**Enclosed robot cell for sanding carbon bicycle forks**

**Who and why**
- We finish carbon rear forks under contract and run our own cells in customers' halls.
- Hand sanding is uneven, and its dust is conductive and harmful.
- 30 cells a year.

**The work**
- Forks weigh 0.65 kg and fit in 150 x 250 x 480 mm. Each comes in a holder with a 30 mm square head, 62 mm long, and a 25.2 mm socket with a flat.
- At least 10 forks per loading, by hand between batches.
- Sanding force 5 to 40 N, held while the surface wanders by 10 mm.
- Hook-and-loop discs of 125 and 50 mm, changed without anyone going in.
- Robot payload 20 kg, on tool face ISO 9409-1-50-4-M6, which our other hands share.

**Site**
- Floor space 4.0 x 3.6 m with doors shut, electrics included; height 3.3 m.
- Mass up to 3,000 kg.
- Doorways are 2.8 m wide. At least 120 mm free underneath for a fork truck.
- 400 V three-phase, 12 kW; air at 6 bar through 10 mm tube; 80 mm extraction pipe to the works' extractor.

**Safety and dust**
- No single fault may let anything move while someone is inside.
- Anyone shut in can get out.
- The work can be watched from outside on at least two sides.
- Mains electrics stay out of the carbon dust.

**Service**
- Our fitters repair every robot drive on site, down to bearings, seals and brakes, from our own drawings and catalogue parts. The control electronics may be swapped whole.

**Maker**
- A sheet-metal and machine shop that buys in castings.
- No press or moulding tools at this volume.
- Two fitters and a crane on site.

## Design

**What the brief loads**

The fork is light and the sanding force small, so stiffness matters more than strength at the tools. The 20 kg payload sizes the robot. Floor space, doorway and mass size everything around it.

**The arm carries the fork**

The arm could carry a sander to a fixed fork. Then 48 V power and air for the tool must pass a turning wrist, two disc sizes need a tool change, and the fixture hides one side of the fork. I let the arm carry the fork instead. Two posts carry four sanders, each post with a 125 mm pad above and a 50 mm pad below. Each sander swivels through 125°, so an idle one can turn aside.

The arm stands between racks, posts and disc changer. Its wrist centre reaches 150 + 700 + √(795² + 115²) = 1,653 mm from axis 1. The upper front pad's face lies 1,380 mm away in plan, and the hand bridges part of that.

**Cabinets in a notch**

A plain box with the 555 mm deep controller beside it would measure about 3,600 + 555 = 4,155 mm, over the 4.0 m limit. Behind it, 3,210 + 555 = 3,765 mm fits only with the cell turned, and then its 3,600 mm leaves nothing to spare. So one corner of the housing is cut back by 845 x 990 mm. Controller and cell cabinet stack there, outside the dust.

**A skid that parts**

A one-piece skid is 3,210 mm on its short side and won't pass a 2.8 m doorway. It splits into modules 2,510 and 990 mm wide, joined by four M12 bolts. Steel sleeves keep the bolts from crushing the tubes. Rails and joists are sawn 80 x 80 x 4 S235 tube, welded; the legs leave 140 mm underneath.

The floor is 6 mm sheet, about 530 kg. At 10 mm it would add 353 kg and take the estimated 2,700 kg past the limit. Where the arm stands, a 25 mm plate spreads the load, and joists and the middle rail run under its bolts. Across the feet's narrow side, axis 2's peak of 3,750 N m puts 3,750 / 0.34 / 2 = 5.5 kN on each of two M16 bolts; on the diagonal, one bolt takes about 7 kN.

**Why we build the arm**

A complete bought arm is quicker, but its drives are closed units that our fitters couldn't repair from our drawings. We build the arm round bought reducers, frameless motor kits, brakes, encoders and bearings. The controller is bought whole.

Base and turret are sand-cast iron. Lower arm and elbow are sand-cast A356: in iron each would weigh about 2.7 times as much, and axis 2 has to lift both. Casting suits 30 a year, because patterns are cheap to alter and cores make the harness rooms. Wrist housings are milled from 6061 block, and the forearm is turned from thick tube.

**Torque, axis by axis**

I take the payload's centre 95 mm in front of the flange, with arm masses still estimated.

- Axis 1 turns about 160 kg m² at full stretch; 980 N m gives 6 rad/s². Its reducer's main bearings also take a tilting moment of about 1,350 N m at rest and well over that at axis 2's peak, which the supplier must confirm.
- Axis 2 holds about 1,150 N m with everything horizontal. The joint is rated 1,500 and its reducer 1,600; the motor gives 13 x 156 = 2,028 before losses, and its brake holds 16 x 156 = 2,496.
- Axis 3 holds about 330 N m against 700.
- Axis 4, with the wrist bent square, holds 20 x 9.81 x 0.18 = 35 N m plus the wrist's own weight, against 65.
- Axis 5 holds the same 35 N m, plus a little for its own parts, against 40. This is the tightest joint and sets the 95 mm.
- Axis 6 has 25 N m, enough for 20 kg at 127 mm off its axis; axis 5, at its full 40 N m, then allows only about 70 mm in front of the flange.

Axes 1 to 3 use cycloidal reducers and axes 4 to 6 strain wave units. Twelve M10 screws of class 12.9 clamp the lower arm at the shoulder: 12 x 45 kN x 0.15 x 0.07 m = 5,670 N m by friction, above the 3,750 peak. That holds only while the preload lasts: 45 kN on a 20 mm washer presses the cast A356 with about 205 MPa, above its yield of some 165 MPa even in T6. Wider washers or a lower preload have to be worked out before release. The forearm tube, 84 mm outside and 70 inside, sees about 4 MPa at rest, so stiffness sets it.

**Holding 5 N steadily**

Each sander rides on a bought pneumatic contact flange with 12 mm of stroke and up to 100 N. The slide lies horizontal, so the sander's weight doesn't add to the sanding force. The post is 100 x 100 x 4 tube: 100 N at the upper pad bends it by about 0.13 mm before its cable ports are counted.

**Forks and discs**

Two racks hold six acetal pegs each. A flat on each peg meets the flat in the holder's socket, so the square head always faces the same way. The fingers are slotted 30.2 mm for that head. For discs, the arm swaps hands: a vacuum hand with a peel blade and clamp lifts the worn disc off and presses a fresh one on.

**Housing and dust**

Posts are 3 mm and panels 2 mm DC01, laser cut, bent and screwed. Six windows hold 8 mm polycarbonate in a mitred aluminium profile. A cell takes about 29 m of it, some 880 m a year, enough to order it extruded. The roof travels in three sections.

Air enters through slots over the door, about 397 cm² against 45 cm² in the outlet pipe, so it enters slowly. It leaves through an open tank between the posts.

**Cables and stops**

Power and signal cables run from the controller through the notch wall, under steel floor ducts, to the back of the base. The harness rises through hollow axis 1, inside the lower arm, and through hollow axis 4. From the elbow on, air for the hand runs in an outside hose.

The door lock and three stop buttons open two safety channels. The controller then removes drive torque and drops the brakes, while contactors cut the tools' 48 V. The lock has an escape plunger inside.

**Assembly and service**

Weld and bolt the skid, set the reference stand, crane in the finished arm, then fit the other stations, walls, roof, door and cabinets. Motors unbolt as units, those of axes 4 and 6 once the gear case or the wrist's cheek is off, and open on tie screws. Six guarded buttons on the base each free one brake.

**Check against the brief**

- Floor space: met, 3,600 x 3,210 mm over door handle and screen, of 4,000 x 3,600. Height: met, 2,946 mm of 3,300.
- Mass: 2,700 kg estimated of 3,000, without the rest and hoods still to come; to be weighed.
- Doorway: met, 2,510 mm of 2,800. Fork-truck gap: met, 140 mm for 120.
- Payload: met by rating only with the load's centre within about 95 mm of the flange and close to axis 6; to be tested. The tool face is to the standard.
- Batch: met, 12 forks for 10. Surface travel: met, 12 mm for 10. Force at 5 N: to be tested. Force at 40 N: not shown. The contact flange gives 100 N, but at the 125 mm pad's rim the sander's rated 0.4 N m covers a friction coefficient of only 0.4 / (40 x 0.0625) = 0.16, and abrasive grips harder. A stronger sander motor, or how far from the pad's centre it may work, has to be settled first.
- Disc change without entry: provided for both sizes; to be tested.
- Power: met, 5 kVA for the controller plus 1.9 kW of 24 and 48 V output, about 6.9 of 12 kW. All axes can't run at full torque and speed together.
- Air and extraction connections: met, a fitting for 10 mm tube and an 80 mm pipe.
- View: met, windows on three sides. Mains outside the dust: met for the supply and its switchgear, but missed for the arm's 400 V motor leads, which run through the cell. Conductive dust could bridge open contacts, so they run in flexing cable with a polyurethane sheath and IP67 plugs, into motors whose joints and screw heads are closed with sealing compound; how long the sheath lasts at the joints is to be tested. The buyer still has to say whether sealed leads will do; if not, the arm needs low-voltage motors and drives.
- Single-fault safety: missed, as one failed brake on axis 2 or 3 drops the arm. Before the door unlocks, the forearm must lie on a fixed rest with a two-channel switch, the hand hanging plumb; where it fits has to be worked out. If a fault strands the arm elsewhere, fitters open the door with the lock's keyed release. They then need a prop that they can set without standing under the arm; where it bears, and its load, have to be worked out. Other single faults, escape and pane impact: to be tested.
- On-site repair: provided for in the motors, down to bearings, seals and brakes; missed inside the reducers, which are changed whole. To be proved on the first arm. Question to the buyer: will spare reducers on the shelf do?
- Volume: the processes suit 30 a year. The large motor's housing profile needs only 11 m a year, so its die is hard to justify; not costed, and still to be priced against milling the housing from block.

Weak spots: the sanders and the blow-off stand have no hoods, so harmful dust settles in the cell, where people load. Each needs an extraction hood that clears the fork and, at the sanders, the peel blade; whether the 80 mm pipe draws enough for them is still to be calculated. Loading means walking in, past floor ducts 33 mm high, while the cell stands still. Upright sides and bare cables would trip people on the way in from the door. So the ducts' sides are ramped at 28°, a mitred bend covers the cables where two ducts meet, and the cables to the door's lock and buttons run under the roof. The arm can reach the walls and, with a fork raised, the lamps; only the controller's safety-rated zones prevent that.

**Not yet safe to load by hand**

The model that follows doesn't yet have the forearm's rest with its switch, the prop or the extraction hoods. They all hold up its release, and so do the washers or preload of the lower arm's screws and the sanders' torque at 40 N. So do the questions about reducers and motor leads, as a no to either would change the arm.

design.py (build123d, millimetres) builds the pieces and their assembly, and ends with product, the parts list, where each made piece names the folder of its shop programs. Its other words: bodies: what moves as one, the first standing still; joins: how the copies of a body hold; joints: a tree, each at 0 in the pose drawn; stops: copies that meet at the end of a range; couples: gears, screws, belts and cables; followers: pushed along until they touch; cables: drawn only; order: each copy with the way it comes from, and how far; show: about six seconds of the product at work; yearly: how many are made in a year; spec: the ratings, loads, sizes and flows of such a product; drives: what moves each axis; tools: tool points with their payload. Part 1 of 7:

FILE: design.py
"""Enclosed robot cell that sands carbon rear forks: skid, housing, six-axis arm, tool posts, racks and cabinets."""
import functools
import math
from bisect import bisect
from itertools import accumulate

from build123d import *


# ---------------------------------------------------------------- sizes: screws
PITCH = {2: 0.4, 3: 0.5, 4: 0.7, 5: 0.8, 6: 1, 8: 1.25, 10: 1.5, 12: 1.75, 16: 2, 20: 1.5}
CORE = {2: 1.6, 3: 2.5, 4: 3.3, 5: 4.2, 6: 5, 8: 6.8, 10: 8.5, 12: 10.2, 16: 14, 20: 18.5}
CLEAR = {2: 2.4, 3: 3.4, 4: 4.5, 5: 5.5, 6: 6.6, 8: 9, 10: 11, 12: 13.5, 16: 17.5}
SINK = {3: 6.5, 4: 8.5, 5: 9.5, 6: 11.5, 8: 15, 10: 18, 12: 21, 16: 32}
HEAD = {2: (3.8, 1.5), 3: (5.5, 2.5), 4: (7, 3), 5: (8.5, 4), 6: (10, 5), 8: (13, 6), 10: (16, 8), 12: (18, 10), 16: (24, 14)}  # ISO 4762: head, key
BUTTON = {4: (7.6, 2.2, 2.5), 5: (9.5, 2.75, 3), 6: (10.5, 3.3, 4), 8: (14, 4.4, 5)}  # ISO 7380: head, height, key
NUT = {5: (8, 4.7), 6: (10, 5.2), 8: (13, 6.8), 12: (18, 10.8)}  # ISO 4032: across flats, height
CLINCH = {5: (6.4, 8.7, 2), 6: (8.7, 11, 4)}  # self-clinching nuts: hole, body, height
LEAD_IN = 0.5
CENTRE_DEPTH = 2.5  # of a shaft's 60 degree centre hole
PLAY, MILLED_PLAY = 0.04, 0.15  # of a spigot in its bore; of one over 100, where the bore is circled with an end mill
PANEL_HOLE, PANEL_SLOT = 7, 16  # ISO 273 coarse, for M6
WASHER, WASHER_SEAT = (20, 10.5, 2), 21  # ISO 7089, for M10
GASKET_T, GASKET_GAP = 1, 0.8  # flat gaskets are squeezed by a fifth
MARK_D, MARK_DEPTH = 3.5, 1.1  # two dimples line up at each axis' zero, where its turn counter is set
SEAT_FIT, SMALL_SEAT_FIT, JOURNAL_FIT, KEY_FIT = 0.03, 0.015, 0.008, 0.02  # interference: bearing seats N7, journals k5, keyseats P9

# ---------------------------------------------------------------- sizes: arm
ARM_X, ARM_Y = 1082, 1265
SHOULDER_X, SHOULDER_Z, LOWER_L, ELBOW_RISE, FOREARM_L, FLANGE_X = 150, 445, 700, 115, 795, 85
POSE = {2: -20, 3: 29, 5: 12, 6: -45}
RANGE = {1: (-180, 180), 2: (-95, 155), 3: (-180, 75), 4: (-400, 400), 5: (-120, 120), 6: (-400, 400)}

# cycloidal reducers: body, flange, flange circle, screws, thread, seat, flange thickness, output, output circle, screws, length, bore
CYCLO = {1: dict(body=190, od=250, pcd=218, n=8, m=12, seat=43, ft=22, out=170, opcd=140, on=12, length=73, bore=50),
         2: dict(body=190, od=238, pcd=218, n=8, m=12, seat=43, ft=22, out=170, opcd=140, on=12, length=104, bore=44),
         3: dict(body=150, od=186, pcd=169, n=12, m=8, seat=36, ft=16, out=130, opcd=100, on=8, length=70, bore=44)}
CYCLO_SPIGOT, CENTRE_GEAR_D, PINION_1_D, MOTOR_1_X = 4, 151, 38, -95
CASE_DOWEL, CARRIER_DOWEL, OUTPUT_DOWEL, BASE_DOWEL = (8, 24), (10, 24), (4, 12), (10, 24)  # a pilot centres each reducer, and one diamond pin clocks it
INPUT_GEARS = {1: (57, PINION_1_D), 2: (100, 42), 3: (112, 42)}  # length, tip diameter
BIG_SHAFT_END, GEAR_SCREW_Z, GEAR_THREAD = 45, 51, 21
# hollow strain wave units, sizes 32 and 20
WAVE = {32: dict(od=147, ft=11, pcd=132, m=5, body=115, depth=32.5, outz=25, proud=1, length=65.5, bore=36, shaft=44, out=97, opcd=72, on=12, om=5, ind=54, ipcd=45, im=4),
        20: dict(od=95, ft=8, pcd=84, m=3, body=74, depth=25.5, outz=19, proud=3.5, length=51.5, bore=21, shaft=26, out=62, opcd=46, on=8, om=4, ind=34, ipcd=27.5, im=3)}
WAVE_SCREWS, OUTPUT_DOWEL_AT, OUTPUT_PILOT, PILOT_RING_D = 12, 135, 3, 68

# large motor, axes 1 to 3; z runs out along the shaft
BIG_SQUARE, BIG_PCD, BIG_PILOT, BIG_BORE, BIG_RIB, BIG_ROUND = 130, 145, 100, 110, 80, 64
BIG_GREASE_R, BIG_GREASE_D, STATOR_FIT = 40, 5.5, 0.09  # the stator is shrunk in, and bonded for when the housing is hot
BIG_FLANGE_T, BIG_BODY_L, BIG_SHIELD_T, BIG_CAP_L, BIG_CAP_BORE = 20, 120, 18, 70, 114
BIG_STATOR_D, BIG_GAP_D, BIG_STACK, BIG_STACK_Z, BIG_ROTOR_BORE = 115, 72, 80, -40, 40
BIG_SEAL, BIG_O_RING, BIG_GROOVE = (25, 40, 7), (114, 2), (118.8, 113.2, 1.5)  # the groove squeezes the ring by a quarter
BIG_TIE, BIG_LEAD_R, BIG_PLUG_R = (58, 33), 52.5, 36
BIG_FRONT_BEARING_Z, BIG_REAR_BEARING_Z = -24, -153  # 6205 and 6204
BIG_BRAKE = dict(d=96, length=36, pcd=84, m=5, n=3, bore=18, key=6, ears=56, em=3)
BIG_ENCODER = dict(d=46, length=18, bore=10, ears=56, m=3)
BIG_SHIELD_Z = -BIG_FLANGE_T - BIG_BODY_L
BIG_BACK_Z = BIG_SHIELD_Z - BIG_SHIELD_T
BIG_KEYS = [(6, 30, 25, 22), (6, 16, -170, 18)]  # DIN 6885: width, length, middle, shaft
# small motor, axes 4 to 6
SMALL_SQUARE, SMALL_PCD, SMALL_PILOT, SMALL_FLANGE_T, SMALL_BODY_L, SMALL_SHIELD_T, SMALL_CAP_L = 62, 74, 42, 8, 64, 6, 31
SMALL_STATOR_D, SMALL_GAP_D, SMALL_STACK, SMALL_STACK_Z, SMALL_ROTOR_BORE, SMALL_TIE_R, SMALL_PLUG_R = 56, 35, 30, -20, 18, 25, 19
SMALL_WINDING_D, SMALL_CAP_T, SMALL_SLIDE = 44, 4, 1
SMALL_PLUGS = {"power": (-SMALL_PLUG_R, 12, 1), "encoder": (SMALL_PLUG_R, 8, 1.25)}  # x, thread, pitch
SMALL_FRONT_BEARING_Z, SMALL_REAR_BEARING_Z = -12, -66  # 6000 and 608
SMALL_BRAKE = dict(d=43, length=16, pcd=36, m=3, n=2, bore=8, key=2, ears=34, em=2)
SMALL_ENCODER = dict(d=27, length=9, bore=6, ears=34, m=2)
SMALL_BACK_Z = -SMALL_BODY_L - SMALL_SHIELD_T
SMALL_KEYS = [(3, 14, 15, 10), (2, 8, -77, 8)]

BASE_FEET = [(x, y) for x in (190, -230) for y in (170, -170)]
BASE_PAD_R, BASE_PAD_T, BASE_PLATE_Z, BASE_BOLT_Z, BASE_CEILING, BASE_H, BASE_BACK = 36, 4, 30, 28, 102, 135, -380
BASE_TOOLING = [(x, y) for x in (90, -130) for y in (200, -200)]
BASE_DOWELS, BASE_SEAL = [(215, 170), (-255, -170)], (176, 88, 10, 5)  # the foam strip's inner radius and half width, its width and thickness
BASE_TOP_R, BASE_CABLE_D, BASE_WINDOW, BASE_WINDOW_Z = 97, 56, (140, 54), 66
PORT_PLATE, PORT_SCREWS, PORT_T = (180, 88), (162, 72), 3
BOARD, BOARD_X, BOARD_SCREWS, BOARD_T, BOARD_STANDOFF = (88, 48), 16, (80, 40), 1.6, 35
PORTS = {"power": (-44, 0, 40.5), "signal": (0, 0, 20.5), "air": (30, 0, 12.5)}  # on the plate: x, y, hole
RELEASE_AT, RELEASE_PLATE, RELEASE_SCREWS, RELEASE_WINDOW, RELEASE_PITCH, RELEASE_HOLE = (-315, 0, 116), (88, 110), (74, 96), (56, 84), 28, 12.5
# stop of axis 1: the turret's striker swings the dog aside until it meets a pin, just past half a turn each way
STRIKER_T, STRIKER_R, STRIKER_NOSE, STRIKER_HALF = 8, 124, (165, 40), 56
DOG_AT, DOG_L, DOG_R, DOG_T, DOG_SWING, DOG_BOSS = (-215, 0, 130), 75, (22, 12), 20, 30, (76, 128)
DOG_PIVOT, DOG_PIN, DOG_PIN_AT, DOG_SOCKET = (25, 35, 4), (16, 40), 38, 28  # the pivot's shank, head and head height
DOG_BOND = 0.03  # play for the retaining compound that holds the pivot; a tight fit would crack the iron
# turret
TURRET_Z = BASE_H - CYCLO_SPIGOT + CYCLO[1]["seat"]
TURRET_R, TURRET_BORE_END, TURRET_ROOF, MOTOR_1_Z, MOTOR_1_BOSS_R, TURRET_CABLE_D = 136, 208, 228, 264, 88, 40
PIPE_D, PIPE_WALL, PIPE_Z, PIPE_SEAL = 45, 2.5, (115, 250), (45, 62, 7)  # keeps the harness out of the grease
GREASE_PORTS = [(-25, y, 247) for y in (76, -76)]
RING_R, RING_FRONT, RING_BACK, MOTOR_2_BOSS_R = 150, -45, 75, 92
PEDESTAL = [(232, 30, 122, -66, 84, 3, 0), (262, 32, 150, -50, 74, 3, 0), (300, 36, 200, -41, 66, 3.5, 0), (350, 38, 246, -39, 62, 4, 0), (420, 34, 268, -38, 60, 4, 0)]
BUFFER_RUBBER, BUFFER_SLEEVE, BUFFER_2_BOSS_R, BUFFER_3_BOSS_R, BUFFER_3_Y = 6, 36, 38, 25, -90
BUFFER_2, BUFFER_3 = (150, 210, 80, 40, 60), (122, 52.5, 37, 28, 48)  # radius, angle from up toward the front, length, pin, depth of its socket
# lower arm: rows are z, x from, x to, y from, y to, fullness, parting
ARM_FACE = RING_FRONT - CYCLO[2]["seat"]
ARM_PARTING, ARM_WALL, ARM_FLOOR = -140, 11, -107
LOWER_ROWS = [(z, *r, 5, ARM_PARTING) for z, *r in [(15, -92, 92, -195, -96), (110, -88, 84, -197, -96), (250, -78, 70, -194, -97), (450, -66, 60, -186, -97), (600, -61, 57, -180, -96), (690, -60, 58, -176, -96)]]
HUBS = {2: dict(z=0, r=108, rim=-204, pocket=82, cap=96, screws=90), 3: dict(z=LOWER_L, r=88, rim=-186, pocket=62, cap=77, screws=70)}
ARM_BOSSES, ARM_BOSS_D = [(20, -199, 200), (20, -192, 400)], 22
HUB_CAP_T, HARNESS_HOLES, HARNESS_HOLE_D = 8, (230, 500), 32
# elbow housing: rows are x, z from, z to, half width
ELBOW_ROWS = [(x, z0, z1, -w, w, 3.5, 0) for x, z0, z1, w in [(-154, 27, 190, 60), (-100, -34, 200, 67), (0, -84, 205, 72), (100, -88, 208, 76), (160, -66, 210, 78), (188, -14, 208, 78)]]
ELBOW_WALL, ELBOW_BACK, ELBOW_FRONT, ELBOW_NOSE_R, ELBOW_MOUTH_R, ELBOW_TOP = 9, -150, 200, 98, 74, 216
ELBOW_HUB_R, ELBOW_RIM, MOTOR_3_Y = 108, -77, 78
ELBOW_SEAT = ARM_FACE + CYCLO[3]["seat"]
ELBOW_HATCH, ELBOW_HATCH_Z, ELBOW_COVER, ELBOW_COVER_SCREWS = (64, 104), 108, (100, 140), (80, 84)
GEAR_ROOM_R, GEAR_ROOM_Y = 45, (-16, 52)  # a tube from reducer 3 to its motor holds the grease
ELBOW_PAD, ELBOW_PAD_X, ELBOW_PAD_SCREWS = (130, 56), 70, (100, 30)
# axis 4 gear case, hub and tube
CASE_R, CASE_L, CASE_SEAT, CASE_WALL, CASE_MOUTH_D, CASE_SCREW_R, CASE_SCREW_Z = 103, 112, 72, 12, 150, 87, 50
GEAR_MODULE, PINION_TEETH, WHEEL_TEETH, GEAR_W, BACKLASH = 1.5, 25, 40, 14, 0.08
PINION_HUB, PINION_BORE, SMALL_KEYWAY, WHEEL_BORE = (22, 12), 10.03, (3, 6.4), 33
MOTOR_4_DROP = GEAR_MODULE * (PINION_TEETH + WHEEL_TEETH) / 2
HUB_X = ELBOW_FRONT + CASE_SEAT + WAVE[32]["outz"]
LINER_D, LINER_L, LINER_SEAL, CASE_GREASE_Z = 32, 111, (32, 42, 7), 22
HUB_D, HUB_T, HUB_SCREW_R, TUBE_D, TUBE_BORE, TUBE_FLANGE_D, TUBE_FLANGE_T, TUBE_SCREW_R = 130, 18, 55, 84, 70, 120, 12, 51
# wrist, about the crossing of axes 4, 5 and 6
WRIST_BACK, WRIST_R, WRIST_FAR, WRIST_NEAR, FORK_HALF, FORK_DEPTH, MOTOR_5_X = -190, 58, 78, -68, 50, 108, -150
FORK_ROOT_R, WRIST_PILOT, WRIST_CABLE_WAY = 10, 80, (44, 66, 36)
TILT_HALF, TILT_R, TILT_NOSE_L, TILT_WINDOW_D, TILT_SINK_D, CABLE_GROOVE_Y = 48, 44, 18, 58, 9, -39.5
CHEEK_SCREWS, CHEEK_DOWEL_X, CHEEK_SEAT, DOWEL_D, DOWEL_L, DOWEL_FIT = [(x, z) for x in (-160, -126) for z in (46, -46)], -143, 19, 6, 16, 0.02
WAVE_5_SEAT = TILT_HALF + WAVE[20]["outz"]
COVER_SCREWS = [(x, z) for x in (-108, -44) for z in (45, -45)]
COVER_R, COVER_EDGE_R, COVER_WALL, COVER_BOSS, BELT_COVER_H, SIDE_COVER_H = 55, 5, 3, (52, 3), 40, 18
BELT_TEETH, PULLEY_TEETH, BELT_PITCH, BELT_W, BELT_Y = 90, 30, 5, 9, 106  # HTD 5M
MOTOR_5_ROOM = SMALL_SQUARE + 2 * SMALL_SLIDE  # the motor slides in its slots to tension the belt
TRUNNION_BEARING, TRUNNION_BORE, THIN_SEAT_FIT, TRUNNION_FLOAT = (50, 65, 7), 36, 0.01, 0.5  # reducer 5 alone locates the tilt housing along its axis
BEARINGS = {6205: (25, 52, 15), 6204: (20, 47, 14), 6000: (10, 26, 8), 608: (8, 22, 7), 6810: TRUNNION_BEARING}
FLANGE_D, FLANGE_T, FLANGE_PCD, FLANGE_PILOT = 63, 10, 50, 31.5  # ISO 9409-1-50-4-M6
WAVE_6_SEAT = FLANGE_X - FLANGE_T - WAVE[20]["outz"]
MOTOR_6_X, DRIVE_HUB_BORE = 14, 10.03
# hand
CHANGER_D, CHANGER_H, CHANGER_SCREWS, ADAPTER = 80, (24, 18), (64, 24), (84, 104, 12)
GRIPPER, GRIPPER_SCREWS, JAW, JAW_Y, JAW_STROKE, JAW_SCREWS = (48, 120, 52), (30, 84), (28, 30, 12), 27, 14, [(x, 36) for x in (8, -8)]
FINGER_L, FINGER_W, FINGER_Y, FINGER_T, FINGER_FOOT, FINGER_ROOT_R, FINGER_LEAD, GRIP_Z = 118, 50, 9, 16, 12, 5, 1.5, 94
CUP_D, CUP_Z, CUP_STEM, PAPER_BLADE_Z = 48, 210, 30, 35
PINCH, PINCH_AT, PINCH_GAP, PINCH_STROKE, PINCH_SCREWS, PINCH_PLATE_T, PINCH_PLATE_SCREWS = (30, 40), 30, 14, 8, (24, 44), 4, (28, 32)
# valve box and hose on the elbow housing
RISER, VALVE_BOX, VALVE_BOX_X, HOSE_D, HOSE_L, HOSE_DIP, HOSE_RINGS = 60, (430, 150, 124), 155, 44, 290, 5, (70, 170, 260)

# ---------------------------------------------------------------- sizes: skid and housing
LENGTH, DEPTH, NOTCH_X, NOTCH_Y, WALL_H = 3500, 3210, 2655, 2220, 2715
RAIL, RAIL_WALL, LEG_H, FOOT_T, FLOOR_T = 80, 4, 140, 10, 6
SPLIT_X, MIDDLE_RAIL_X, JOIST_Y = 2510, 1255, (1100, 2110)
ARM_JOIST_Y, SPLIT_BOLTS_Y, VENT_D, VENT_AT, DRAIN_D = ARM_Y + BASE_FEET[0][1], (200, 400, DEPTH - 400, DEPTH - 200), 5.5, 60, 17.5
ARM_PLATE, ARM_PLATE_X, ARM_Z, ARM_SEAT_D, BOLT_SLEEVE = (660, 480, 25), -65, 24.5, 80, (20, 3)
ARM_TOOLING = [(-140, 0), (140, 0)]  # two holes under the base hold the plate down for milling
FLOOR_Z = LEG_H + RAIL + FLOOR_T
POST, POST_T, WIDE_STRIP, NARROW_STRIP, FLANGE, SKIN = 100, 3, 150, 100, 50, 2
WINDOWS, OPERATOR_BAY, SILL = (900, 970, 1180), 970, 615
PLAIN_BAYS, DOOR_BAY = (645, 790, 1335, 970), 890
# each wall, anticlockwise: its start, its heading, the post there and what follows it
WALLS = [((0, 0), 0, "Corner post", [("window", WINDOWS[0]), ("Wide strip", WIDE_STRIP), ("window", WINDOWS[1]), ("Narrow strip", NARROW_STRIP), ("window", WINDOWS[2])]),
         ((LENGTH, 0), 90, "Corner post", [("window", WINDOWS[0]), ("Wide strip", WIDE_STRIP), ("operator", OPERATOR_BAY)]),
         ((LENGTH, NOTCH_Y), 180, "Corner post", [("plain", PLAIN_BAYS[0])]),
         ((NOTCH_X, NOTCH_Y), 90, "Inner post", [("plain", PLAIN_BAYS[1])]),
         ((NOTCH_X, DEPTH), 180, "Corner post", [("plain", PLAIN_BAYS[2]), ("Wide strip", WIDE_STRIP), ("plain", PLAIN_BAYS[3])]),
         ((0, DEPTH), 270, "Hinge post", [("door", DOOR_BAY), ("Lock strip", NARROW_STRIP), ("window", WINDOWS[1]), ("Wide strip", WIDE_STRIP), ("window", WINDOWS[0])])]
WINDOW_H = WALL_H - 2 * SILL
PANEL_HOLES, FRAME_HOLES, END_HOLE = (100, SILL - 100), (160, WINDOW_H / 2, WINDOW_H - 160), 120
POST_HOLES = [*PANEL_HOLES, *(SILL + z for z in FRAME_HOLES), *(WALL_H - z for z in PANEL_HOLES[::-1])]
PLAIN_HOLES = [*PANEL_HOLES, *POST_HOLES[2::2]]
RIB, RIB_T, RIB_END, RIB_Z = (40, 25), 1.5, 20, (285, 1700)
TIE_H, TIES_Z = 60, (770, 1380, 1990)
FRAME_W, FRAME_D, SLOT_Y, SLOT_W, SLOT_DEPTH, PANE_T, GASKET_FLOOR = 30, 40, 4.5, 12, 25, 8, 4
FRAME_WEB, GASKET_SQUEEZE = 10, 0.5  # each lip of the gasket is squeezed by a fifth
WALL_GLANDS = {"power": (55, 80, 40.5), "signal": (110, 80, 25.5), "tools": (165, 80, 40.5)}  # along the notch wall, height, hole
# operator bay: middle along the bay, middle above the floor, width, height
OPERATOR_H, HATCH, SCREEN, RECESS, TYPE_PLATE = 1790, (495, 900, 890, 510), (490, 1558, 400, 310), (672, 168, 560, 166), (192, 171, 175, 68)
HATCH_DEPTH, HATCH_RIM, RECESS_DEPTH, RECESS_PITCH, BEZEL, BEZEL_T = 280, 18, 90, 130, 20, 6
BIN, BIN_AT, MEMBRANE, MEMBRANE_AT = (530, 162, 100), (310, 115), (150, 85), (115, 98)  # the bin is a Gastronorm 2/4 pan
HATCH_SCREWS = (860, 30), (810, 50)  # along the hatch and up its back wall; along it and into it on its floor
WELL, HATCH_STOP_AT = (520, 152, 108), (100, 400)  # the well keeps the guard shut when the bin is out
# service door
DOOR_GAP, DOOR_FLANGE, HINGE_Z, HINGE_T, HINGE_SCREWS, LOCK_Z, LOCK_X, LOCK, STOP_Z = 3, 30, (350, 1750), 9, (22, 20), 900, 30, (44, 190, 40), 1200
DOOR_W, DOOR_H = DOOR_BAY - 2 * DOOR_GAP, WALL_H - SILL - 2 * DOOR_GAP
RESET_Z, BUTTON_HOLE, STOP_BOX, STOP_BOX_STUDS, INLET, INLET_SLOT = 1290, 22.3, (64, 120, 40), 144, (20, 20), (8, 250)  # the inlet's slots and their pitch
HANDLE_X, HANDLE_SCREWS, ESCAPE_Y, ESCAPE_D, ESCAPE_L = DOOR_W - 65, 70, 45, 20, 55
# roof frame and lamps
BEAM, BEAM_WALL, ROOF_BEAM_WALL, ROOF_BAY, ROOF_RIBS_X, LAMP, LAMP_X = 40, 3, 4, 1005, (890, 1770), (1200, 60, 50), 1750
BEAM_Y = [DEPTH / 2 + side * (ROOF_BAY + BEAM) / 2 for side in (-1, 1)]
BEAM_L = LENGTH - 2 * FLANGE - 10
ROOF_LAP, ROOF_SLOT, ROOF_SCREWS_X = 8, 9, (250, 830, 950, 1330, 1710, 1830, 2400)  # the front and rear sections lap this far past the beams' middles

# ---------------------------------------------------------------- sizes: cabinets
CABINET_X, CABINET_Y, CABINET = 2725, 2685, (725, 505, 880)
STAND, STAND_WALL, STAND_Y, STAND_L, STAND_FOOT = 100, 6, 2520, 685, (145, 80, 10)
CONTROLLER_Y, CONTROLLER, PLINTH_H, PLINTH_LUG_T = 2610, (725, 555, 930), 65, 8
CABINET_FAN, CABINET_SLOT = (240, 783, 135, 130), (207, 46, 235, 27)  # middle in depth and height, width, height
CABINET_DOOR_W, CABINET_HINGE_Z, CABINET_RIBS_Z, JAMB_W, KEEPER_W, LATCH_Z, LATCH_DEEP = 682, (150, 730), (350, 600), 48, 28, 470, 18
CAM_L, CAM_BITE, SWITCH_SCREWS = 28, 6, 48
CABINET_LIP, CABINET_BOLTS, COVER_T, MOUNT_Z, MOUNT_STAND, MOUNT_T = 35, (560, 350), 2.5, (150, 830), 25, 3
CABINET_GLANDS = {"mains": (60, 70, 25.5), "controller": (130, 70, 25.5), "tools": (200, 70, 40.5), "safety": (270, 70, 25.5)}
MODULES = {"Power supply": (135, 700, 180, 125, 125), "Safety PLC": (300, 700, 135, 100, 115), "Contactor pair": (500, 700, 90, 85, 90),
           "Tool drive": (200, 400, 200, 150, 120), "Circuit breaker": (500, 450, 110, 90, 75), "Main switch": (500, 260, 70, 90, 75),
           "Field box": (2250, 2650, 200, 200, 70)}  # place, width, height, depth
IN_CABINET = list(MODULES)[:-1]
EARTH_AT, COVER_EARTH_AT, LUG_T, LUG_L = [(120, 560), (120, 520), (300, 220)], (520, 520), 2, 24

# ---------------------------------------------------------------- sizes: stations
TAB, TAB_T, TAB_HOLE, FOOT_HOLE = (-24, 64, 48), 5, 45, 7.5
TOOL_POSTS, TOOL_POST, TOOL_POST_WALL, TOOL_POST_TOP = [(2400, 610, 0), (2400, 1865, 180)], 100, 4, 1065
POST_PAD, POST_PAD_T, POST_BOLTS, POST_PLATE_T = (200, 240), 15, (150, 190), 12
SHELF_W, SHELF_Z, GUSSET, GUSSET_T, UNIT_Y = 190, 560, (180, 130), 8, (45, 165)
POST_PORT_D, POST_PORTS_Z, REGULATORS_Z, REGULATOR_NECK = 70, (594, 1001), (708, 903), 10
POST_CABLE_D, POST_CABLES_Z, LEAD_D, LEAD_X, LOCK_LEAD_D = 25, (90, 620), 13, 42, 13
SWIVEL_BOX, SWIVEL_BOLTS, TABLE_D, TABLE_PCD, TABLE_Z, SWIVEL, TOOL_Z = (172, 190, 115), (140, 150), 110, 80, 120, 125, 200
BRACKET, BRACKET_T, BELLOWS_D, BELLOWS_L, CONTACT_HEAD, CONTACT_PCD, CONTACT_STROKE = (110, 130), 6, 125, 125, 21, 70, 12
SANDER_D, SANDER_L, SANDER_PCD, PADS, PAD_T = 72, 66, 86, (125, 50), 14
TANK_AT, TANK, TANK_Z, TANK_LEDGE, OUTLET_X, OUTLET_D, OUTLET_L = (2330, 1375), (610, 770, 265), 150, 140, -80, 80, 200
RACKS_X, RACK_Y, RACK, RACK_TUBE, RACK_WALL, RACK_LOW, PEG_PITCH, PEG_ROWS = (585, 1560), 495, (740, 680, 453), 30, 3, 75, 225, 310
PEG_D, PEG_L, PEG_COLLAR, PEG_THREAD, PEG_FLAT, PEG_DOWEL_X = 25, 55, (35, 15), 20, 9, 12
FORK_SPAN, FORK_BRIDGE_D, FORK_LOW, FORK_TOP, FORK_TIP = 88, 30, 45, (-85, 340), (110, 400)
HOLDER_HEAD, HOLDER_D, GRIP_SLOT = (62, 30, 30), 14, 30.2
BENCH_AT, BENCH, BENCH_T, BENCH_LOW, BENCH_LIP, STATION_PITCH, GUIDE_D, GUIDE_L, PAPER_H = (1250, 2285), (1000, 530, 950), 6, 200, 40, 250, 12, 80, 60
BLADE, BLADE_Y, BLADE_SCREWS, BLADE_LEAN, BLADE_BEVEL, BLADE_LAND = (116, 30, 45), -200, 90, 30, 20, 0.2
MAGAZINE_Y, DISC_BIN_Y = -75, 135
PARKING_AT, PARKING, PARKING_LEGS = (1930, 1995), (180, 340, 830), 290
PARKING_FOOT_W, PARKING_NESTS = 60, (15, 62)
REFERENCE_AT, REFERENCE, REFERENCE_OFFSET, REFERENCE_PIN, REFERENCE_THREAD = (1560, 1235), (140, 90, 325), 35, (40, 150), 16
BLOWER_AT, BLOWER, BLOWER_WALL, BLOWER_H, BLOWER_FOOT, BLOWER_BOLTS = (2550, 2200), 60, 4, 1180, (100, 180, 10), 130
BLOWER_HOSE_Z = 90
BLOWER_ARM, BLOWER_ARMS_Z, NOZZLES_Z, NOZZLE_D, NOZZLE_L = 190, (600, 1100), (883, 919), 16, 168
DUCT, DUCT_T, DUCT_RAMP, DUCT_L, DUCT_LIP, DUCTS = (184, 30), 3, 56, 910, 28, [(2040, 2380, 0), (1130, 2380, 0), (530, 1800, 90)]  # width over the ramps and height inside
DUCT_SCREWS_X, DUCT_BENDS = (-420, 0, 420), (145, 125)  # the bend's legs reach from its corner to the ducts on either side
# ---------------------------------------------------------------- features
UP, DOWN, TO_X, FROM_X, TO_Y, FROM_Y = Rot(0, 0, 0), Rot(180, 0, 0), Rot(0, 90, 0), Rot(0, -90, 0), Rot(-90, 0, 0), Rot(90, 0, 0)
LOW = (Align.CENTER, Align.CENTER, Align.MIN)
CUT = Mode.SUBTRACT


def polar(r, degrees):
    return r * math.cos(math.radians(degrees)), r * math.sin(math.radians(degrees))


def ring(face, r, count, start=0):
    """Places on a circle of that face."""
    return [face * Pos(*polar(r, start + 360 * k / count)) for k in range(count)]


def corners(face, dx, dy):
    """Places at the corners of a rectangle on that face."""
    return [face * Pos(sx * dx / 2, sy * dy / 2) for sx in (1, -1) for sy in (1, -1)]


def spun(*points):
    """The outline (radius, z) revolved about Z."""
    with BuildPart() as solid:
        with BuildSketch(Plane.XZ):
            Polygon(*points, align=None)
        revolve(axis=Axis.Z)
    return solid.part


def sleeve(outer, inner, z0, z1):
    return spun((inner / 2, z0), (outer / 2, z0), (outer / 2, z1), (inner / 2, z1))


def block(x0, x1, y0, y1, z0, z1):
    return Solid.make_box(x1 - x0, y1 - y0, z1 - z0, Plane((x0, y0, z0)))


def slab(width, height, radius, z0, z1, at=UP):
    """A rectangle with round corners, from z0 to z1 on that face."""
    with BuildPart() as solid:
        with BuildSketch(Plane(at).offset(z0)):
            RectangleRounded(width, height, radius)
        extrude(amount=z1 - z0)
    return solid.part


def plate(x0, x1, y0, y1, t, radius=3):
    return slab(x1 - x0, y1 - y0, radius, 0, t, Pos((x0 + x1) / 2, (y0 + y1) / 2))


def rod(a, b, d):
    a, b = Vector(a), Vector(b)
    return Solid.make_cylinder(d / 2, (b - a).length, Plane(a, z_dir=b - a))


def cut(places, tool):
    if places:
        add([place * tool for place in places], mode=CUT)


def drill(places, d, depth, above=0):
    """Plain holes, down from each place."""
    cut(places, sleeve(d, 0, -depth, above))


def seat(places, d, depth):
    """Bores that locate a part, each with a lead-in."""
    cut(places, spun((0, 0), (d / 2 + LEAD_IN, 0), (d / 2, -LEAD_IN), (d / 2, -depth), (0, -depth)))


def spigot(d, root, end):
    """A pilot along Z, with a lead-in at its end."""
    return spun((0, root), (d / 2, root), (d / 2, end - math.copysign(LEAD_IN, end - root)), (d / 2 - LEAD_IN, end), (0, end))


def tap(places, m, depth, end=None):
    """Blind threads, with the core hole three pitches deeper, or on to that end."""
    end = end or depth + 3 * PITCH[m]
    cut(places, spun((0, 0), (m / 2, 0), (m / 2, -depth), (CORE[m] / 2, -depth), (CORE[m] / 2, -end), (0, -end - CORE[m] / 2 * math.tan(math.radians(20)))))


def sink(places, m, depth, above):
    """Counterbored holes; each place is the seat of the screw's head."""
    cut(places, spun((0, above), (SINK[m] / 2, above), (SINK[m] / 2, 0), (CLEAR[m] / 2, 0), (CLEAR[m] / 2, -depth), (0, -depth)))


def dowel_holes(places, dowel):
    """Blind, reamed for a press fit on half of the dowel."""
    drill(places, dowel[0] - DOWEL_FIT, dowel[1] / 2)
    drill(places, dowel[0] - 0.2, dowel[1] / 2 + 3)


def zero_marks(*places):
    cut(places, spun((0, -MARK_DEPTH), (MARK_D / 2, 0), (MARK_D / 2, 2), (0, 2)))


def folded(points, t):
    """The section of a bent sheet: points run along one skin, the metal lies to their left, bends have an inner radius of t."""
    spots = [Vector(p) for p in points]
    lefts = [Vector(0, 0, 1).cross((b - a).normalized()) for a, b in zip(spots, spots[1:])]
    turns = list(zip(lefts, lefts[1:]))
    inner = [p + n * t for p, n in zip(spots, [lefts[0], *((a + b) / (1 + a.dot(b)) for a, b in turns), lefts[-1]])]
    with BuildSketch() as outline:
        Polygon(*[(p.X, p.Y) for p in spots + inner[::-1]], align=None)
        for skin, far, (a, b) in zip(spots[1:], inner[1:], turns):
            for corner, radius in zip((skin, far), (2 * t, t) if a.cross(b).Z > 0 else (t, 2 * t)):
                fillet(outline.vertices().sort_by_distance(corner)[0], radius)
    return outline.sketch


def bent(points, t, start, end, plane=Plane.XY):
    """A bent sheet of that section, from start to end along the plane's normal."""
    with BuildPart() as sheet:
        with BuildSketch(plane.offset(start)):
            add(folded(points, t))
        extrude(amount=end - start)
    return sheet.part


def tray(width, height, depth, t):
    """An upright sheet on y = 0 with four flanges toward +y."""
    with BuildPart() as sheet:
        add(bent([(0, depth), (0, 0), (width, 0), (width, depth)], t, 2 * t + 1, height - 2 * t - 1))
        add(bent([(depth, height), (0, height), (0, 0), (depth, 0)], t, 2 * t + 1, width - 2 * t - 1, Plane.YZ))
    return sheet.part


def tube(size, wall, length):
    """Square tube along Z."""
    with BuildPart() as bar:
        with BuildSketch():
            RectangleRounded(size, size, 2 * wall)
            RectangleRounded(size - 2 * wall, size - 2 * wall, wall, mode=CUT)
        extrude(amount=length)
    return bar.part


def section(x, y0, y1, z0, z1, n, mid, slope):
    """The outline across X at x: y0 to y1 wide at height mid, z0 to z1 high; n is its fullness, slope its draft."""
    y, half, edges = (y0 + y1) / 2, (y1 - y0) / 2, []
    for high in (z1 - mid, z0 - mid):
        lean = min(slope * abs(high), 0.6 * half)
        turns = [k * math.pi / 400 for k in range(401)]
        rise = [abs(math.sin(t)) ** (2 / n) if 0 < k < 400 else 0 for k, t in enumerate(turns)]
        fine = [Vector(x, y + (half - lean * r) * math.copysign(abs(math.cos(t)) ** (2 / n), math.cos(t)), mid + high * r) for t, r in zip(turns, rise)]
        run = [0, *accumulate((b - a).length for a, b in zip(fine, fine[1:]))]
        spots = [(bisect(run, s := run[-1] * k / 12) - 1, s) for k in range(1, 12)]
        points = [fine[0], *(fine[i] + (fine[i + 1] - fine[i]) * ((s - run[i]) / (run[i + 1] - run[i])) for i, s in spots), fine[-1]]
        ways = [Vector(0, -lean, way * high).normalized() * (run[-1] / 12) for way in (1, -1)]
        edges.append(Edge.make_spline(points, ways, parameters=list(range(13)), scale=False))
    return Wire(edges)


def even(rows, count=14):
    """Rows at even steps, on curves that pass through the given ones and never overshoot them."""
    steps = [math.hypot(b[0] - a[0], max(abs(v - u) for u, v in zip(a[1:5], b[1:5]))) for a, b in zip(rows, rows[1:])]
    rates = [[(v - u) / h for u, v in zip(a, b)] for a, b, h in zip(rows, rows[1:], steps)]
    slopes = [rates[0], *([2 * p * q / (p + q) if p * q > 0 else 0 for p, q in zip(a, b)] for a, b in zip(rates, rates[1:])), rates[-1]]
    out = []
    for i in range(count):
        s, k = i * sum(steps) / (count - 1), 0
        while k < len(steps) - 1 and s > steps[k]:
            s, k = s - steps[k], k + 1
        t, h = s / steps[k], steps[k]
        out.append([(1 + 2 * t) * (1 - t) ** 2 * a + t * (1 - t) ** 2 * h * p + t * t * (3 - 2 * t) * b + t * t * (t - 1) * h * q for a, b, p, q in zip(rows[k], rows[k + 1], slopes[k], slopes[k + 1])])
    return out


def flowing(rows, at, wall=0.0, draft=2):
    """A smooth solid along X of that plane, through rows (x, y0, y1, z0, z1, n, mid); with wall, the room inside it."""
    def slope(k, i):
        a, b = rows[max(k - 1, 0)], rows[min(k + 1, len(rows) - 1)]
        return (b[i] - a[i]) / (b[0] - a[0])
    inside = [(r[0], *(r[i] + wall * math.hypot(1, slope(k, i)) * (1 if i % 2 else -1) for i in range(1, 5)), *r[5:]) for k, r in enumerate(rows)]
    return Solid.make_loft([at * section(*r, math.tan(math.radians(draft))) for r in even(inside)])


ALONG_Z = Plane((0, 0, 0), x_dir=(0, 0, 1), z_dir=(0, 1, 0))  # rows are z, x, y
ALONG_X = Plane((0, 0, 0), x_dir=(1, 0, 0), z_dir=(0, -1, 0))  # rows are x, z, -y


# ---------------------------------------------------------------- standard parts
def hex_socket(top, key, depth):
    with BuildSketch(Plane.XY.offset(top)) as socket:
        RegularPolygon(key / 2, 6, major_radius=False)
    extrude(socket.sketch, amount=-depth, mode=CUT)


def make_cap_screw(m, length):
    head, key = HEAD[m]
    with BuildPart() as screw:
        add(spun((0, -length), (0.4 * m, -length), (m / 2, 0.1 * m - length), (m / 2, 0), (head / 2, 0), (head / 2, 0.9 * m), (head / 2 - 0.1 * m, m), (0, m)))
        hex_socket(m, key, 0.55 * m)
    return screw.part


def make_button_screw(m, length):
    head, high, key = BUTTON[m]
    with BuildPart() as screw:
        add(spun((0, -length), (0.4 * m, -length), (m / 2, 0.1 * m - length), (m / 2, 0), (head / 2, 0), (head / 2, 0.2 * high), (0.42 * head, 0.65 * high), (0.27 * head, high), (0, high)))
        hex_socket(high, key, 0.6 * high)
    return screw.part


def make_set_screw(m, length):
    with BuildPart() as screw:
        add(spun((0, -length), (0.42 * m, -length), (m / 2, 0.08 * m - length), (m / 2, 0), (0, 0)))
        hex_socket(0, m / 2, 0.4 * m)
    return screw.part


def make_nut(m):
    flats, high = NUT[m]
    with BuildPart() as nut:
        with BuildSketch():
            RegularPolygon(flats / 2, 6, major_radius=False)
            Circle(m / 2, mode=CUT)
        extrude(amount=high)
    return nut.part


def make_pin(d, length):
    with BuildPart() as pin:
        add(spun((0, 0), (0.4 * d, 0), (d / 2, 0.1 * d), (d / 2, length - 0.1 * d), (0.4 * d, length), (0, length)))
    return pin.part


def make_washer():
    with BuildPart() as washer:
        add(sleeve(*WASHER[:2], 0, WASHER[2]))
    return washer.part


def make_stud(m, length):
    """Self-clinching; its head lies flush in the sheet."""
    with BuildPart() as stud:
        add(spun((0, 0), (m / 2, 0), (m / 2, length - 0.1 * m), (0.4 * m, length), (0, length)))
    return stud.part


def make_inner_ring(bore, outside, width):
    with BuildPart() as race:
        add(sleeve(bore + 0.32 * (outside - bore), bore, 0, width))
    return race.part


def make_outer_ring(bore, outside, width):
    """With its balls and shields, which stand back from the faces."""
    land, gap = outside / 2 - 0.16 * (outside - bore), bore / 2 + 0.16 * (outside - bore) + 0.05
    with BuildPart() as race:
        add(spun((land, 0), (outside / 2, 0), (outside / 2, width), (land, width), (land, width - 0.3), (gap, width - 0.3), (gap, 0.3), (land, 0.3)))
    return race.part


def make_shaft_seal(bore, outside, width):
    """DIN 3760 A, with the interference of its rubber jacket and of its lip."""
    rim, lip = outside / 2 + 0.1, bore / 2 - 0.25
    with BuildPart() as seal:
        add(spun((rim, 0), (rim, width), (bore / 2 + 1, width), (lip, width / 3), (bore / 2 + 2, width / 3), (bore / 2 + 3, width - 2), (outside / 2 - 2, width - 2), (outside / 2 - 2, 0)))
    return seal.part


def make_o_ring(bore, cord):
    with BuildPart() as o_ring:
        Torus((bore + cord) / 2, cord / 2)
    return o_ring.part


def make_clinch_nut(m):
    hole, body, high = CLINCH[m]
    with BuildPart() as nut:
        add([sleeve(body, m, 0, high), sleeve(hole, m, -0.9, 0)])
    return nut.part


def make_diamond_pin(d, length):
    """The shank lies below z = 0; the head is relieved along X, and locates along Y only."""
    with BuildPart() as pin:
        add(spun((0, 0), (d / 2 - PLAY / 2, 0), (d / 2 - PLAY / 2, length / 2 - 1), (d / 2 - LEAD_IN, length / 2), (0, length / 2)))
        with BuildSketch():
            Polygon((0.4 * d, 0), (d / 8, d / 2), (-d / 8, d / 2), (-0.4 * d, 0), (-d / 8, -d / 2), (d / 8, -d / 2), align=None)
        extrude(amount=length / 2, mode=Mode.INTERSECT)
        add(spun((0, 0), (d / 2, 0), (d / 2, 1 - length / 2), (d / 2 - 0.3, -length / 2), (0, -length / 2)))
    return pin.part


def make_key(width, length):
    """DIN 6885 A, lying along Z with its underside on x = 0."""
    with BuildPart() as key:
        with BuildSketch(Plane.YZ):
            SlotOverall(length, width, rotation=90)
        extrude(amount=width)
    return key.part


def make_grommet(hole, bore, wall):
    with BuildPart() as grommet:
        add(spun((bore / 2, 2), (hole / 2 + 2, 2), (hole / 2 + 3, 0), (hole / 2, 0), (hole / 2, -wall), (hole / 2 + 2, -wall), (hole / 2, -wall - 2), (bore / 2, -wall - 2)))
    return grommet.part


def make_membrane_grommet(hole, bore, wall):
    """Its thin lip closes round the cable."""
    with BuildPart() as grommet:
        add([make_grommet(hole, hole - 6, wall), sleeve(hole - 6, bore, 0.5, 2)])
    return grommet.part


def make_bush(hole, bore, deep):
    with BuildPart() as bush:
        add(spun((bore / 2 + 1, 0), (hole / 2, 0), (hole / 2, -deep), (bore / 2 + 1, -deep), (bore / 2, 2 - deep), (bore / 2, -2)))
    return bush.part


def make_panel_part(hole, head, high, deep, bore=0):
    """A socket, gland, fitting or button that its own ring nut holds in a panel."""
    neck = hole / 2 - 0.25
    with BuildPart() as part:
        add(spun((bore / 2, high), (0.38 * head, high), (0.38 * head, 0.3 * high), (head / 2, 0.3 * high), (head / 2, 0), (neck, 0), (neck, -deep), (bore / 2, -deep)))
    return part.part


def make_panel_nut(hole, head):
    with BuildPart() as nut:
        with BuildSketch():
            RegularPolygon(head / 2, 6)
            Circle(hole / 2 - 0.25, mode=CUT)
        extrude(amount=4)
    return nut.part


# ---------------------------------------------------------------- reducers
def cyclo_flange_holes(axis, z):
    c = CYCLO[axis]
    return ring(Pos(0, 0, z), c["pcd"] / 2, c["n"], 180 / c["n"])


def cyclo_output_holes(axis, z=0):
    c = CYCLO[axis]
    return ring(Pos(0, 0, z), c["opcd"] / 2, c["on"], 180 / c["on"])


def cyclo_case_dowel(axis):
    return Pos(CYCLO[axis]["pcd"] / 2, 0, -CYCLO[axis]["seat"])


def cyclo_output_dowel(axis):
    return Pos(CYCLO[axis]["opcd"] / 2, 0)


def make_cyclo_case(axis):
    """The output face lies on z = 0 and looks up."""
    c = CYCLO[axis]
    with BuildPart() as case:
        add(sleeve(c["body"] - MILLED_PLAY, c["out"] + 1, -c["length"], -6))
        add(sleeve(c["od"], c["out"] + 1, -c["seat"], c["ft"] - c["seat"]))
        chamfer(case.edges().group_by(Axis.Z)[0].sort_by(SortBy.RADIUS)[-1], 1)
        add(sleeve(c["out"] + 10.4, 0, -30.05, -19.95), mode=CUT)
        drill(cyclo_flange_holes(axis, c["ft"] - c["seat"]), CLEAR[c["m"]], c["ft"])
        drill([cyclo_case_dowel(axis) * DOWN], CASE_DOWEL[0] + DOWEL_FIT, c["ft"])
        zero_marks(Pos(0, -c["od"] / 2, c["ft"] - c["seat"] - 3) * FROM_Y)
    return case.part


def make_cyclo_carrier(axis):
    c = CYCLO[axis]
    with BuildPart() as carrier:
        add(sleeve(c["out"] - MILLED_PLAY, c["bore"], -c["length"], 0))
        chamfer(carrier.edges().group_by(Axis.Z)[-1], 1)
        add(sleeve(c["out"] + 10, c["bore"], -30, -20))  # main bearings
        if axis == 1:
            add(sleeve(80, c["bore"], -c["length"] - 3, -c["length"]))
            add(sleeve(CENTRE_GEAR_D, c["bore"], -c["length"] - 20, -c["length"] - 3))
        drill(cyclo_output_holes(axis), 10, 22)
        drill([cyclo_output_dowel(axis)], CARRIER_DOWEL[0] + DOWEL_FIT, CARRIER_DOWEL[1] / 2 + 1)
    return carrier.part


def make_input_gear(length, tip):
    """Sits on the large motor's shaft, in the motor's coordinates."""
    with BuildPart() as gear:
        add(spun((11, 6), (18, 6), (18, length - 18), (tip / 2, length - 18), (tip / 2, length), (0, length), (0, BIG_SHAFT_END), (11, BIG_SHAFT_END)))
        sink([Pos(0, 0, GEAR_SCREW_Z)], 6, GEAR_SCREW_Z - BIG_SHAFT_END, length)
        add(block(0, 13.8, -3, 3, 6, 44), mode=CUT)
    return gear.part


def wave_flange_holes(size, z):
    return ring(Pos(0, 0, z), WAVE[size]["pcd"] / 2, WAVE_SCREWS, 15)


def wave_output_holes(size, z=0):
    w = WAVE[size]
    return ring(Pos(0, 0, w["outz"] + z), w["opcd"] / 2, w["on"], 180 / w["on"])


def wave_dowel(size):
    return Rot(0, 0, OUTPUT_DOWEL_AT) * Pos(WAVE[size]["opcd"] / 2, 0, WAVE[size]["outz"])


def wave_input_z(size):
    return WAVE[size]["outz"] + 1 - WAVE[size]["length"]


def wave_input_holes(size, z=0):
    return ring(Pos(0, 0, wave_input_z(size) - z) * DOWN, WAVE[size]["ipcd"] / 2, 6, 30)


def make_wave_housing(size):
    """The flange's lower face lies on z = 0, the output looks up."""
    w = WAVE[size]
    with BuildPart() as case:
        add(sleeve(w["body"] - (MILLED_PLAY if w["body"] > 100 else PLAY), w["shaft"] + 0.9, -w["depth"], w["outz"] - w["proud"]))
        chamfer(case.edges().filter_by(GeomType.CIRCLE).group_by(SortBy.RADIUS)[-1], 0.8)
        add(sleeve(w["od"], w["out"], 0, w["ft"]))
        add(sleeve(w["out"] + 0.9, 0, 2, w["outz"]), mode=CUT)
        add(sleeve(w["shaft"] + 20.4, 0, -14.1, -3.9), mode=CUT)
        drill(wave_flange_holes(size, w["ft"]), w["m"] + 0.5, w["ft"])
        zero_marks(Pos(-w["body"] / 2, 0, w["outz"] - w["proud"] - 3) * FROM_X)
    return case.part


def make_wave_output(size):
    w = WAVE[size]
    with BuildPart() as disc:
        add(sleeve(w["out"] - PLAY, w["shaft"] + 0.9, 2.3, w["outz"]))
        chamfer(disc.edges().filter_by(GeomType.CIRCLE), LEAD_IN)
        drill(wave_output_holes(size), w["om"], 2 * w["om"])
        drill([wave_dowel(size)], OUTPUT_DOWEL[0] + DOWEL_FIT, OUTPUT_DOWEL[1] / 2 + 1)
    return disc.part


def make_wave_input(size):
    w = WAVE[size]
    with BuildPart() as shaft:
        add(sleeve(w["shaft"], w["bore"], wave_input_z(size), w["outz"] + 1))
        add(sleeve(w["ind"], w["bore"], wave_input_z(size), -w["depth"] - 0.4))
        add(sleeve(w["shaft"] + 20, w["bore"], -14, -4))  # wave generator
        drill(wave_input_holes(size), w["im"], 1.6 * w["im"])
    return shaft.part


# ---------------------------------------------------------------- motors
def big_mount_holes(z):
    return ring(Pos(0, 0, z) * DOWN, BIG_PCD / 2, 4, 45)


def big_tie_holes(z):
    return corners(Pos(0, 0, z) * DOWN, 2 * BIG_TIE[0], 2 * BIG_TIE[1])


def big_cap_holes(z):
    return corners(Pos(0, 0, z) * DOWN, 2 * BIG_TIE[1], 2 * BIG_TIE[0])


def brake_holes(brake, z):
    return ring(Pos(0, 0, z) * DOWN, brake["pcd"] / 2, brake["n"])


def encoder_holes(encoder, z):
    return ring(Pos(0, 0, z) * DOWN, encoder["ears"] / 2, 2, 90)


def big_outline():
    """Square with its corners cut back for the mounting screws."""
    with BuildSketch() as outline:
        RectangleRounded(BIG_SQUARE, BIG_RIB, 4)
        RectangleRounded(BIG_RIB, BIG_SQUARE, 4)
        Circle(BIG_ROUND)
        fillet([v for v in outline.vertices() if abs(math.hypot(v.X, v.Y) - BIG_ROUND) < 0.01], 7.5)
    return outline.sketch


BIG_GREASE_PORTS = [Pos(side * BIG_SQUARE / 2, 0, -BIG_FLANGE_T / 2) * face for side, face in ((1, TO_X), (-1, FROM_X))]


def make_large_motor_flange():
    """Its two ports fill and vent the reducer's gear room."""
    with BuildPart() as flange:
        add(slab(BIG_SQUARE, BIG_SQUARE, 14, -BIG_FLANGE_T, 0))
        add([spigot(BIG_PILOT - PLAY, 0, 3), spigot(BIG_BORE - MILLED_PLAY, 0, BIG_FRONT_BEARING_Z)])
        seat([Pos(0, 0, 3)], *BIG_SEAL[1:])
        drill([Pos(0, 0, 3)], BIG_SEAL[1] - 6, 12)
        seat([Pos(0, 0, BIG_FRONT_BEARING_Z) * DOWN], BEARINGS[6205][1] - SEAT_FIT, BEARINGS[6205][2])
        drill([Pos(0, 0, BIG_FRONT_BEARING_Z) * DOWN], BEARINGS[6205][1] - 8, BEARINGS[6205][2] + 3)
        add(sleeve(*BIG_GROOVE[:2], -BIG_GROOVE[2], 0), mode=CUT)
        drill(big_mount_holes(-BIG_FLANGE_T), CLEAR[8], BIG_FLANGE_T)
        tap(big_tie_holes(-BIG_FLANGE_T), 5, 13)
        tap(BIG_GREASE_PORTS, 8, 10, BIG_SQUARE / 2 - BIG_GREASE_R + 4)
        drill(ring(Pos(0, 0, 3), BIG_GREASE_R, 2), BIG_GREASE_D, 3 + BIG_FLANGE_T / 2)
    return flange.part


def make_large_motor_housing():
    with BuildPart() as housing:
        with BuildSketch(Plane.XY.offset(BIG_SHIELD_Z)):
            add(big_outline())
            Circle(BIG_BORE / 2, mode=CUT)
        extrude(amount=BIG_BODY_L)
        seat([Pos(0, 0, BIG_SHIELD_Z) * DOWN], BIG_STATOR_D - STATOR_FIT, BIG_STACK_Z - BIG_SHIELD_Z)
        seat([Pos(0, 0, -BIG_FLANGE_T)], BIG_BORE, 5)
        drill(big_tie_holes(BIG_SHIELD_Z), 6.5, BIG_BODY_L)
    return housing.part


def make_large_motor_shield():
    with BuildPart() as shield:
        with BuildSketch(Plane.XY.offset(BIG_BACK_Z)):
            add(big_outline())
        extrude(amount=BIG_SHIELD_T)
        add(spigot(BIG_STATOR_D - STATOR_FIT - MILLED_PLAY, BIG_SHIELD_Z, BIG_SHIELD_Z + 4))
        seat([Pos(0, 0, BIG_SHIELD_Z + 4)], BEARINGS[6204][1] - SEAT_FIT, BIG_SHIELD_Z + 4.3 - BIG_REAR_BEARING_Z)
        drill([Pos(0, 0, BIG_SHIELD_Z)], BEARINGS[6204][1] - 7, BIG_SHIELD_T)
        sink(big_tie_holes(BIG_BACK_Z + 9), 5, BIG_SHIELD_T, 9)
        tap(big_cap_holes(BIG_BACK_Z) + brake_holes(BIG_BRAKE, BIG_BACK_Z), 5, 12)
        drill([Pos(0, BIG_LEAD_R, BIG_BACK_Z) * DOWN], 7, BIG_SHIELD_T + 4)  # stator leads
    return shield.part


def make_large_motor_cap():
    end = BIG_BACK_Z - BIG_CAP_L
    with BuildPart() as cap:
        with BuildSketch(Plane.XY.offset(end)):
            add(big_outline())
        extrude(amount=BIG_CAP_L)
        add(sleeve(BIG_CAP_BORE, 0, end + 6, BIG_BACK_Z), mode=CUT)
        sink(big_cap_holes(BIG_BACK_Z - 40), 5, 40, BIG_CAP_L - 40)
        drill([Pos(-BIG_PLUG_R, 0, end) * DOWN], 20, 6)  # M20 x 1.5 for the plug
    return cap.part


def keyways(keys):
    for width, length, middle, shaft in keys:
        add(Pos(shaft / 2 - 0.6 * width, 0, middle) * make_key(width - KEY_FIT, length), mode=CUT)

def stepped(*steps):
    """The outline of a shaft from (diameter, z) steps that run downward, and the z of its lower end; each step has a lead-in."""
    points = [(0, steps[0][1])]
    for k, (d, top) in enumerate(steps[:-1]):
        low = steps[k + 1][1]
        points += [(d / 2 - LEAD_IN, top), (d / 2, top - LEAD_IN)] if k == 0 or steps[k - 1][0] < d else [(d / 2, top)]
        points += [(d / 2, low + LEAD_IN), (d / 2 - LEAD_IN, low)] if steps[k + 1][0] < d else [(d / 2, low)]
    return [*points, (CENTRE_DEPTH * math.tan(math.radians(30)), steps[-1][1]), (0, steps[-1][1] + CENTRE_DEPTH)]


def make_large_motor_shaft():
    with BuildPart() as shaft:
        add(spun(*stepped((22, BIG_SHAFT_END), (25 + JOURNAL_FIT, 5), (31, BIG_FRONT_BEARING_Z), (46, BIG_STACK_Z + 6), (BIG_ROTOR_BORE - PLAY, BIG_STACK_Z), (26, BIG_STACK_Z - BIG_STACK),
                          (20 + JOURNAL_FIT, BIG_REAR_BEARING_Z + 14), (BIG_BRAKE["bore"], BIG_REAR_BEARING_Z - 2), (BIG_ENCODER["bore"], -192), (0, -210))))
        keyways(BIG_KEYS)
        tap([Pos(0, 0, BIG_SHAFT_END)], 6, GEAR_THREAD)
    return shaft.part


def small_mount_holes(z):
    return ring(Pos(0, 0, z) * DOWN, SMALL_PCD / 2, 4, 45)


def small_tie_holes(z):
    return ring(Pos(0, 0, z) * DOWN, SMALL_TIE_R, 3, 30)


def make_small_motor_housing():
    r, bore, race = SMALL_SQUARE / 2, SMALL_STATOR_D / 2 + 0.03, (BEARINGS[6000][1] - SMALL_SEAT_FIT) / 2
    with BuildPart() as housing:
        add(spun((11, 2), (SMALL_PILOT / 2 - LEAD_IN, 2), ((SMALL_PILOT - PLAY) / 2, 2 - LEAD_IN), ((SMALL_PILOT - PLAY) / 2, 0), (42, 0), (42, -SMALL_FLANGE_T), (r - 0.5, -SMALL_FLANGE_T),
                 (r - 0.5, -SMALL_BODY_L), (bore + LEAD_IN, -SMALL_BODY_L), (bore, LEAD_IN - SMALL_BODY_L), (bore, SMALL_STACK_Z), (27, SMALL_STACK_Z), (27, SMALL_FRONT_BEARING_Z),
                 (race + LEAD_IN, SMALL_FRONT_BEARING_Z), (race, SMALL_FRONT_BEARING_Z + LEAD_IN), (race, SMALL_FRONT_BEARING_Z + 8), (11, SMALL_FRONT_BEARING_Z + 8)))
        add(block(-r, r, -r, r, -SMALL_BODY_L, 2), mode=Mode.INTERSECT)
        with BuildSketch():
            with Locations(*[p.position for p in small_mount_holes(0)]):
                SlotCenterToCenter(2 * SMALL_SLIDE, CLEAR[4])
        extrude(amount=-SMALL_FLANGE_T, mode=CUT)
        drill(small_tie_holes(SMALL_FRONT_BEARING_Z), 3, -SMALL_FRONT_BEARING_Z)
    return housing.part


def make_small_motor_shield():
    r, top, race = SMALL_SQUARE / 2 - 0.5, SMALL_REAR_BEARING_Z + 7, (BEARINGS[608][1] - SMALL_SEAT_FIT) / 2
    with BuildPart() as shield:
        add(spun((race + LEAD_IN, top), (SMALL_STATOR_D / 2 - LEAD_IN, top), (SMALL_STATOR_D / 2, top - LEAD_IN), (SMALL_STATOR_D / 2, -SMALL_BODY_L), (r, -SMALL_BODY_L), (r, SMALL_BACK_Z + 2),
                 (SMALL_STATOR_D / 2, SMALL_BACK_Z + 2), (SMALL_STATOR_D / 2, SMALL_BACK_Z), (9, SMALL_BACK_Z), (9, SMALL_REAR_BEARING_Z - 0.2), (race, SMALL_REAR_BEARING_Z - 0.2), (race, top - LEAD_IN)))
        drill(small_tie_holes(SMALL_BACK_Z), CLEAR[3], top - SMALL_BACK_Z)
        drill(brake_holes(SMALL_BRAKE, SMALL_BACK_Z), 3, top - SMALL_BACK_Z)
        drill([Pos(-24.5, 0, SMALL_BACK_Z) * DOWN], 4.5, top - SMALL_BACK_Z)  # stator leads
    return shield.part


def make_small_motor_cap():
    r, bore, end = SMALL_SQUARE / 2 - 0.5, SMALL_STATOR_D / 2 + 0.03, SMALL_BACK_Z - SMALL_CAP_L
    with BuildPart() as cap:
        add(spun((0, end), (r - 1, end), (r, end + 1), (r, SMALL_BACK_Z + 2), (bore + LEAD_IN, SMALL_BACK_Z + 2), (bore, SMALL_BACK_Z + 2 - LEAD_IN), (bore, end + SMALL_CAP_T), (0, end + SMALL_CAP_T)))
        drill(small_tie_holes(end), CLEAR[3], SMALL_CAP_T)
        for x, m, _ in SMALL_PLUGS.values():
            drill([Pos(x, 0, end) * DOWN], m, SMALL_CAP_T)
    return cap.part


def make_small_motor_shaft():
    with BuildPart() as shaft:
        add(spun(*stepped((10 + JOURNAL_FIT, 24), (13, SMALL_FRONT_BEARING_Z), (22, SMALL_STACK_Z + 3), (SMALL_ROTOR_BORE - PLAY, SMALL_STACK_Z), (11, SMALL_STACK_Z - SMALL_STACK),
                          (SMALL_BRAKE["bore"] + JOURNAL_FIT, SMALL_REAR_BEARING_Z + 7), (SMALL_ENCODER["bore"], -85), (0, -94))))
        keyways(SMALL_KEYS)
    return shaft.part


def make_stator(outside, gap, stack, winding, overhang, ties=()):
    """The stack's front face lies on z = 0."""
    with BuildPart() as stator:
        add(sleeve(outside, gap, -stack, 0))
        add(sleeve(winding, gap + 3, -stack - overhang, overhang))
        drill(ties, CLEAR[3], stack)
    return stator.part


def make_rotor(gap, bore, stack):
    with BuildPart() as rotor:
        add(sleeve(gap - 1.2, bore, -stack, 0))
        cut([Rot(0, 0, 45 * k) for k in range(8)], block(gap / 2 - 2.5, gap, -0.5, 0.5, -stack, 0))  # between the magnets
    return rotor.part


def make_brake_body(b):
    """Friction flange, spacer rim, armature and coil; it hangs under z = 0."""
    disc, hub, length = b["pcd"] / 2 - b["m"], b["bore"] * 0.8 + 0.5, b["length"]
    with BuildPart() as body:
        add(spun((hub, 0), (b["d"] / 2, 0), (b["d"] / 2, -length), (hub, -length), (hub, -0.32 * length), (disc + 0.5, -0.32 * length), (disc + 0.5, -0.12 * length), (hub, -0.12 * length)))
        drill(brake_holes(b, -length), CLEAR[b["m"]], length)
        drill(encoder_holes(b, -length), b["em"], 2.5 * b["em"])
    return body.part
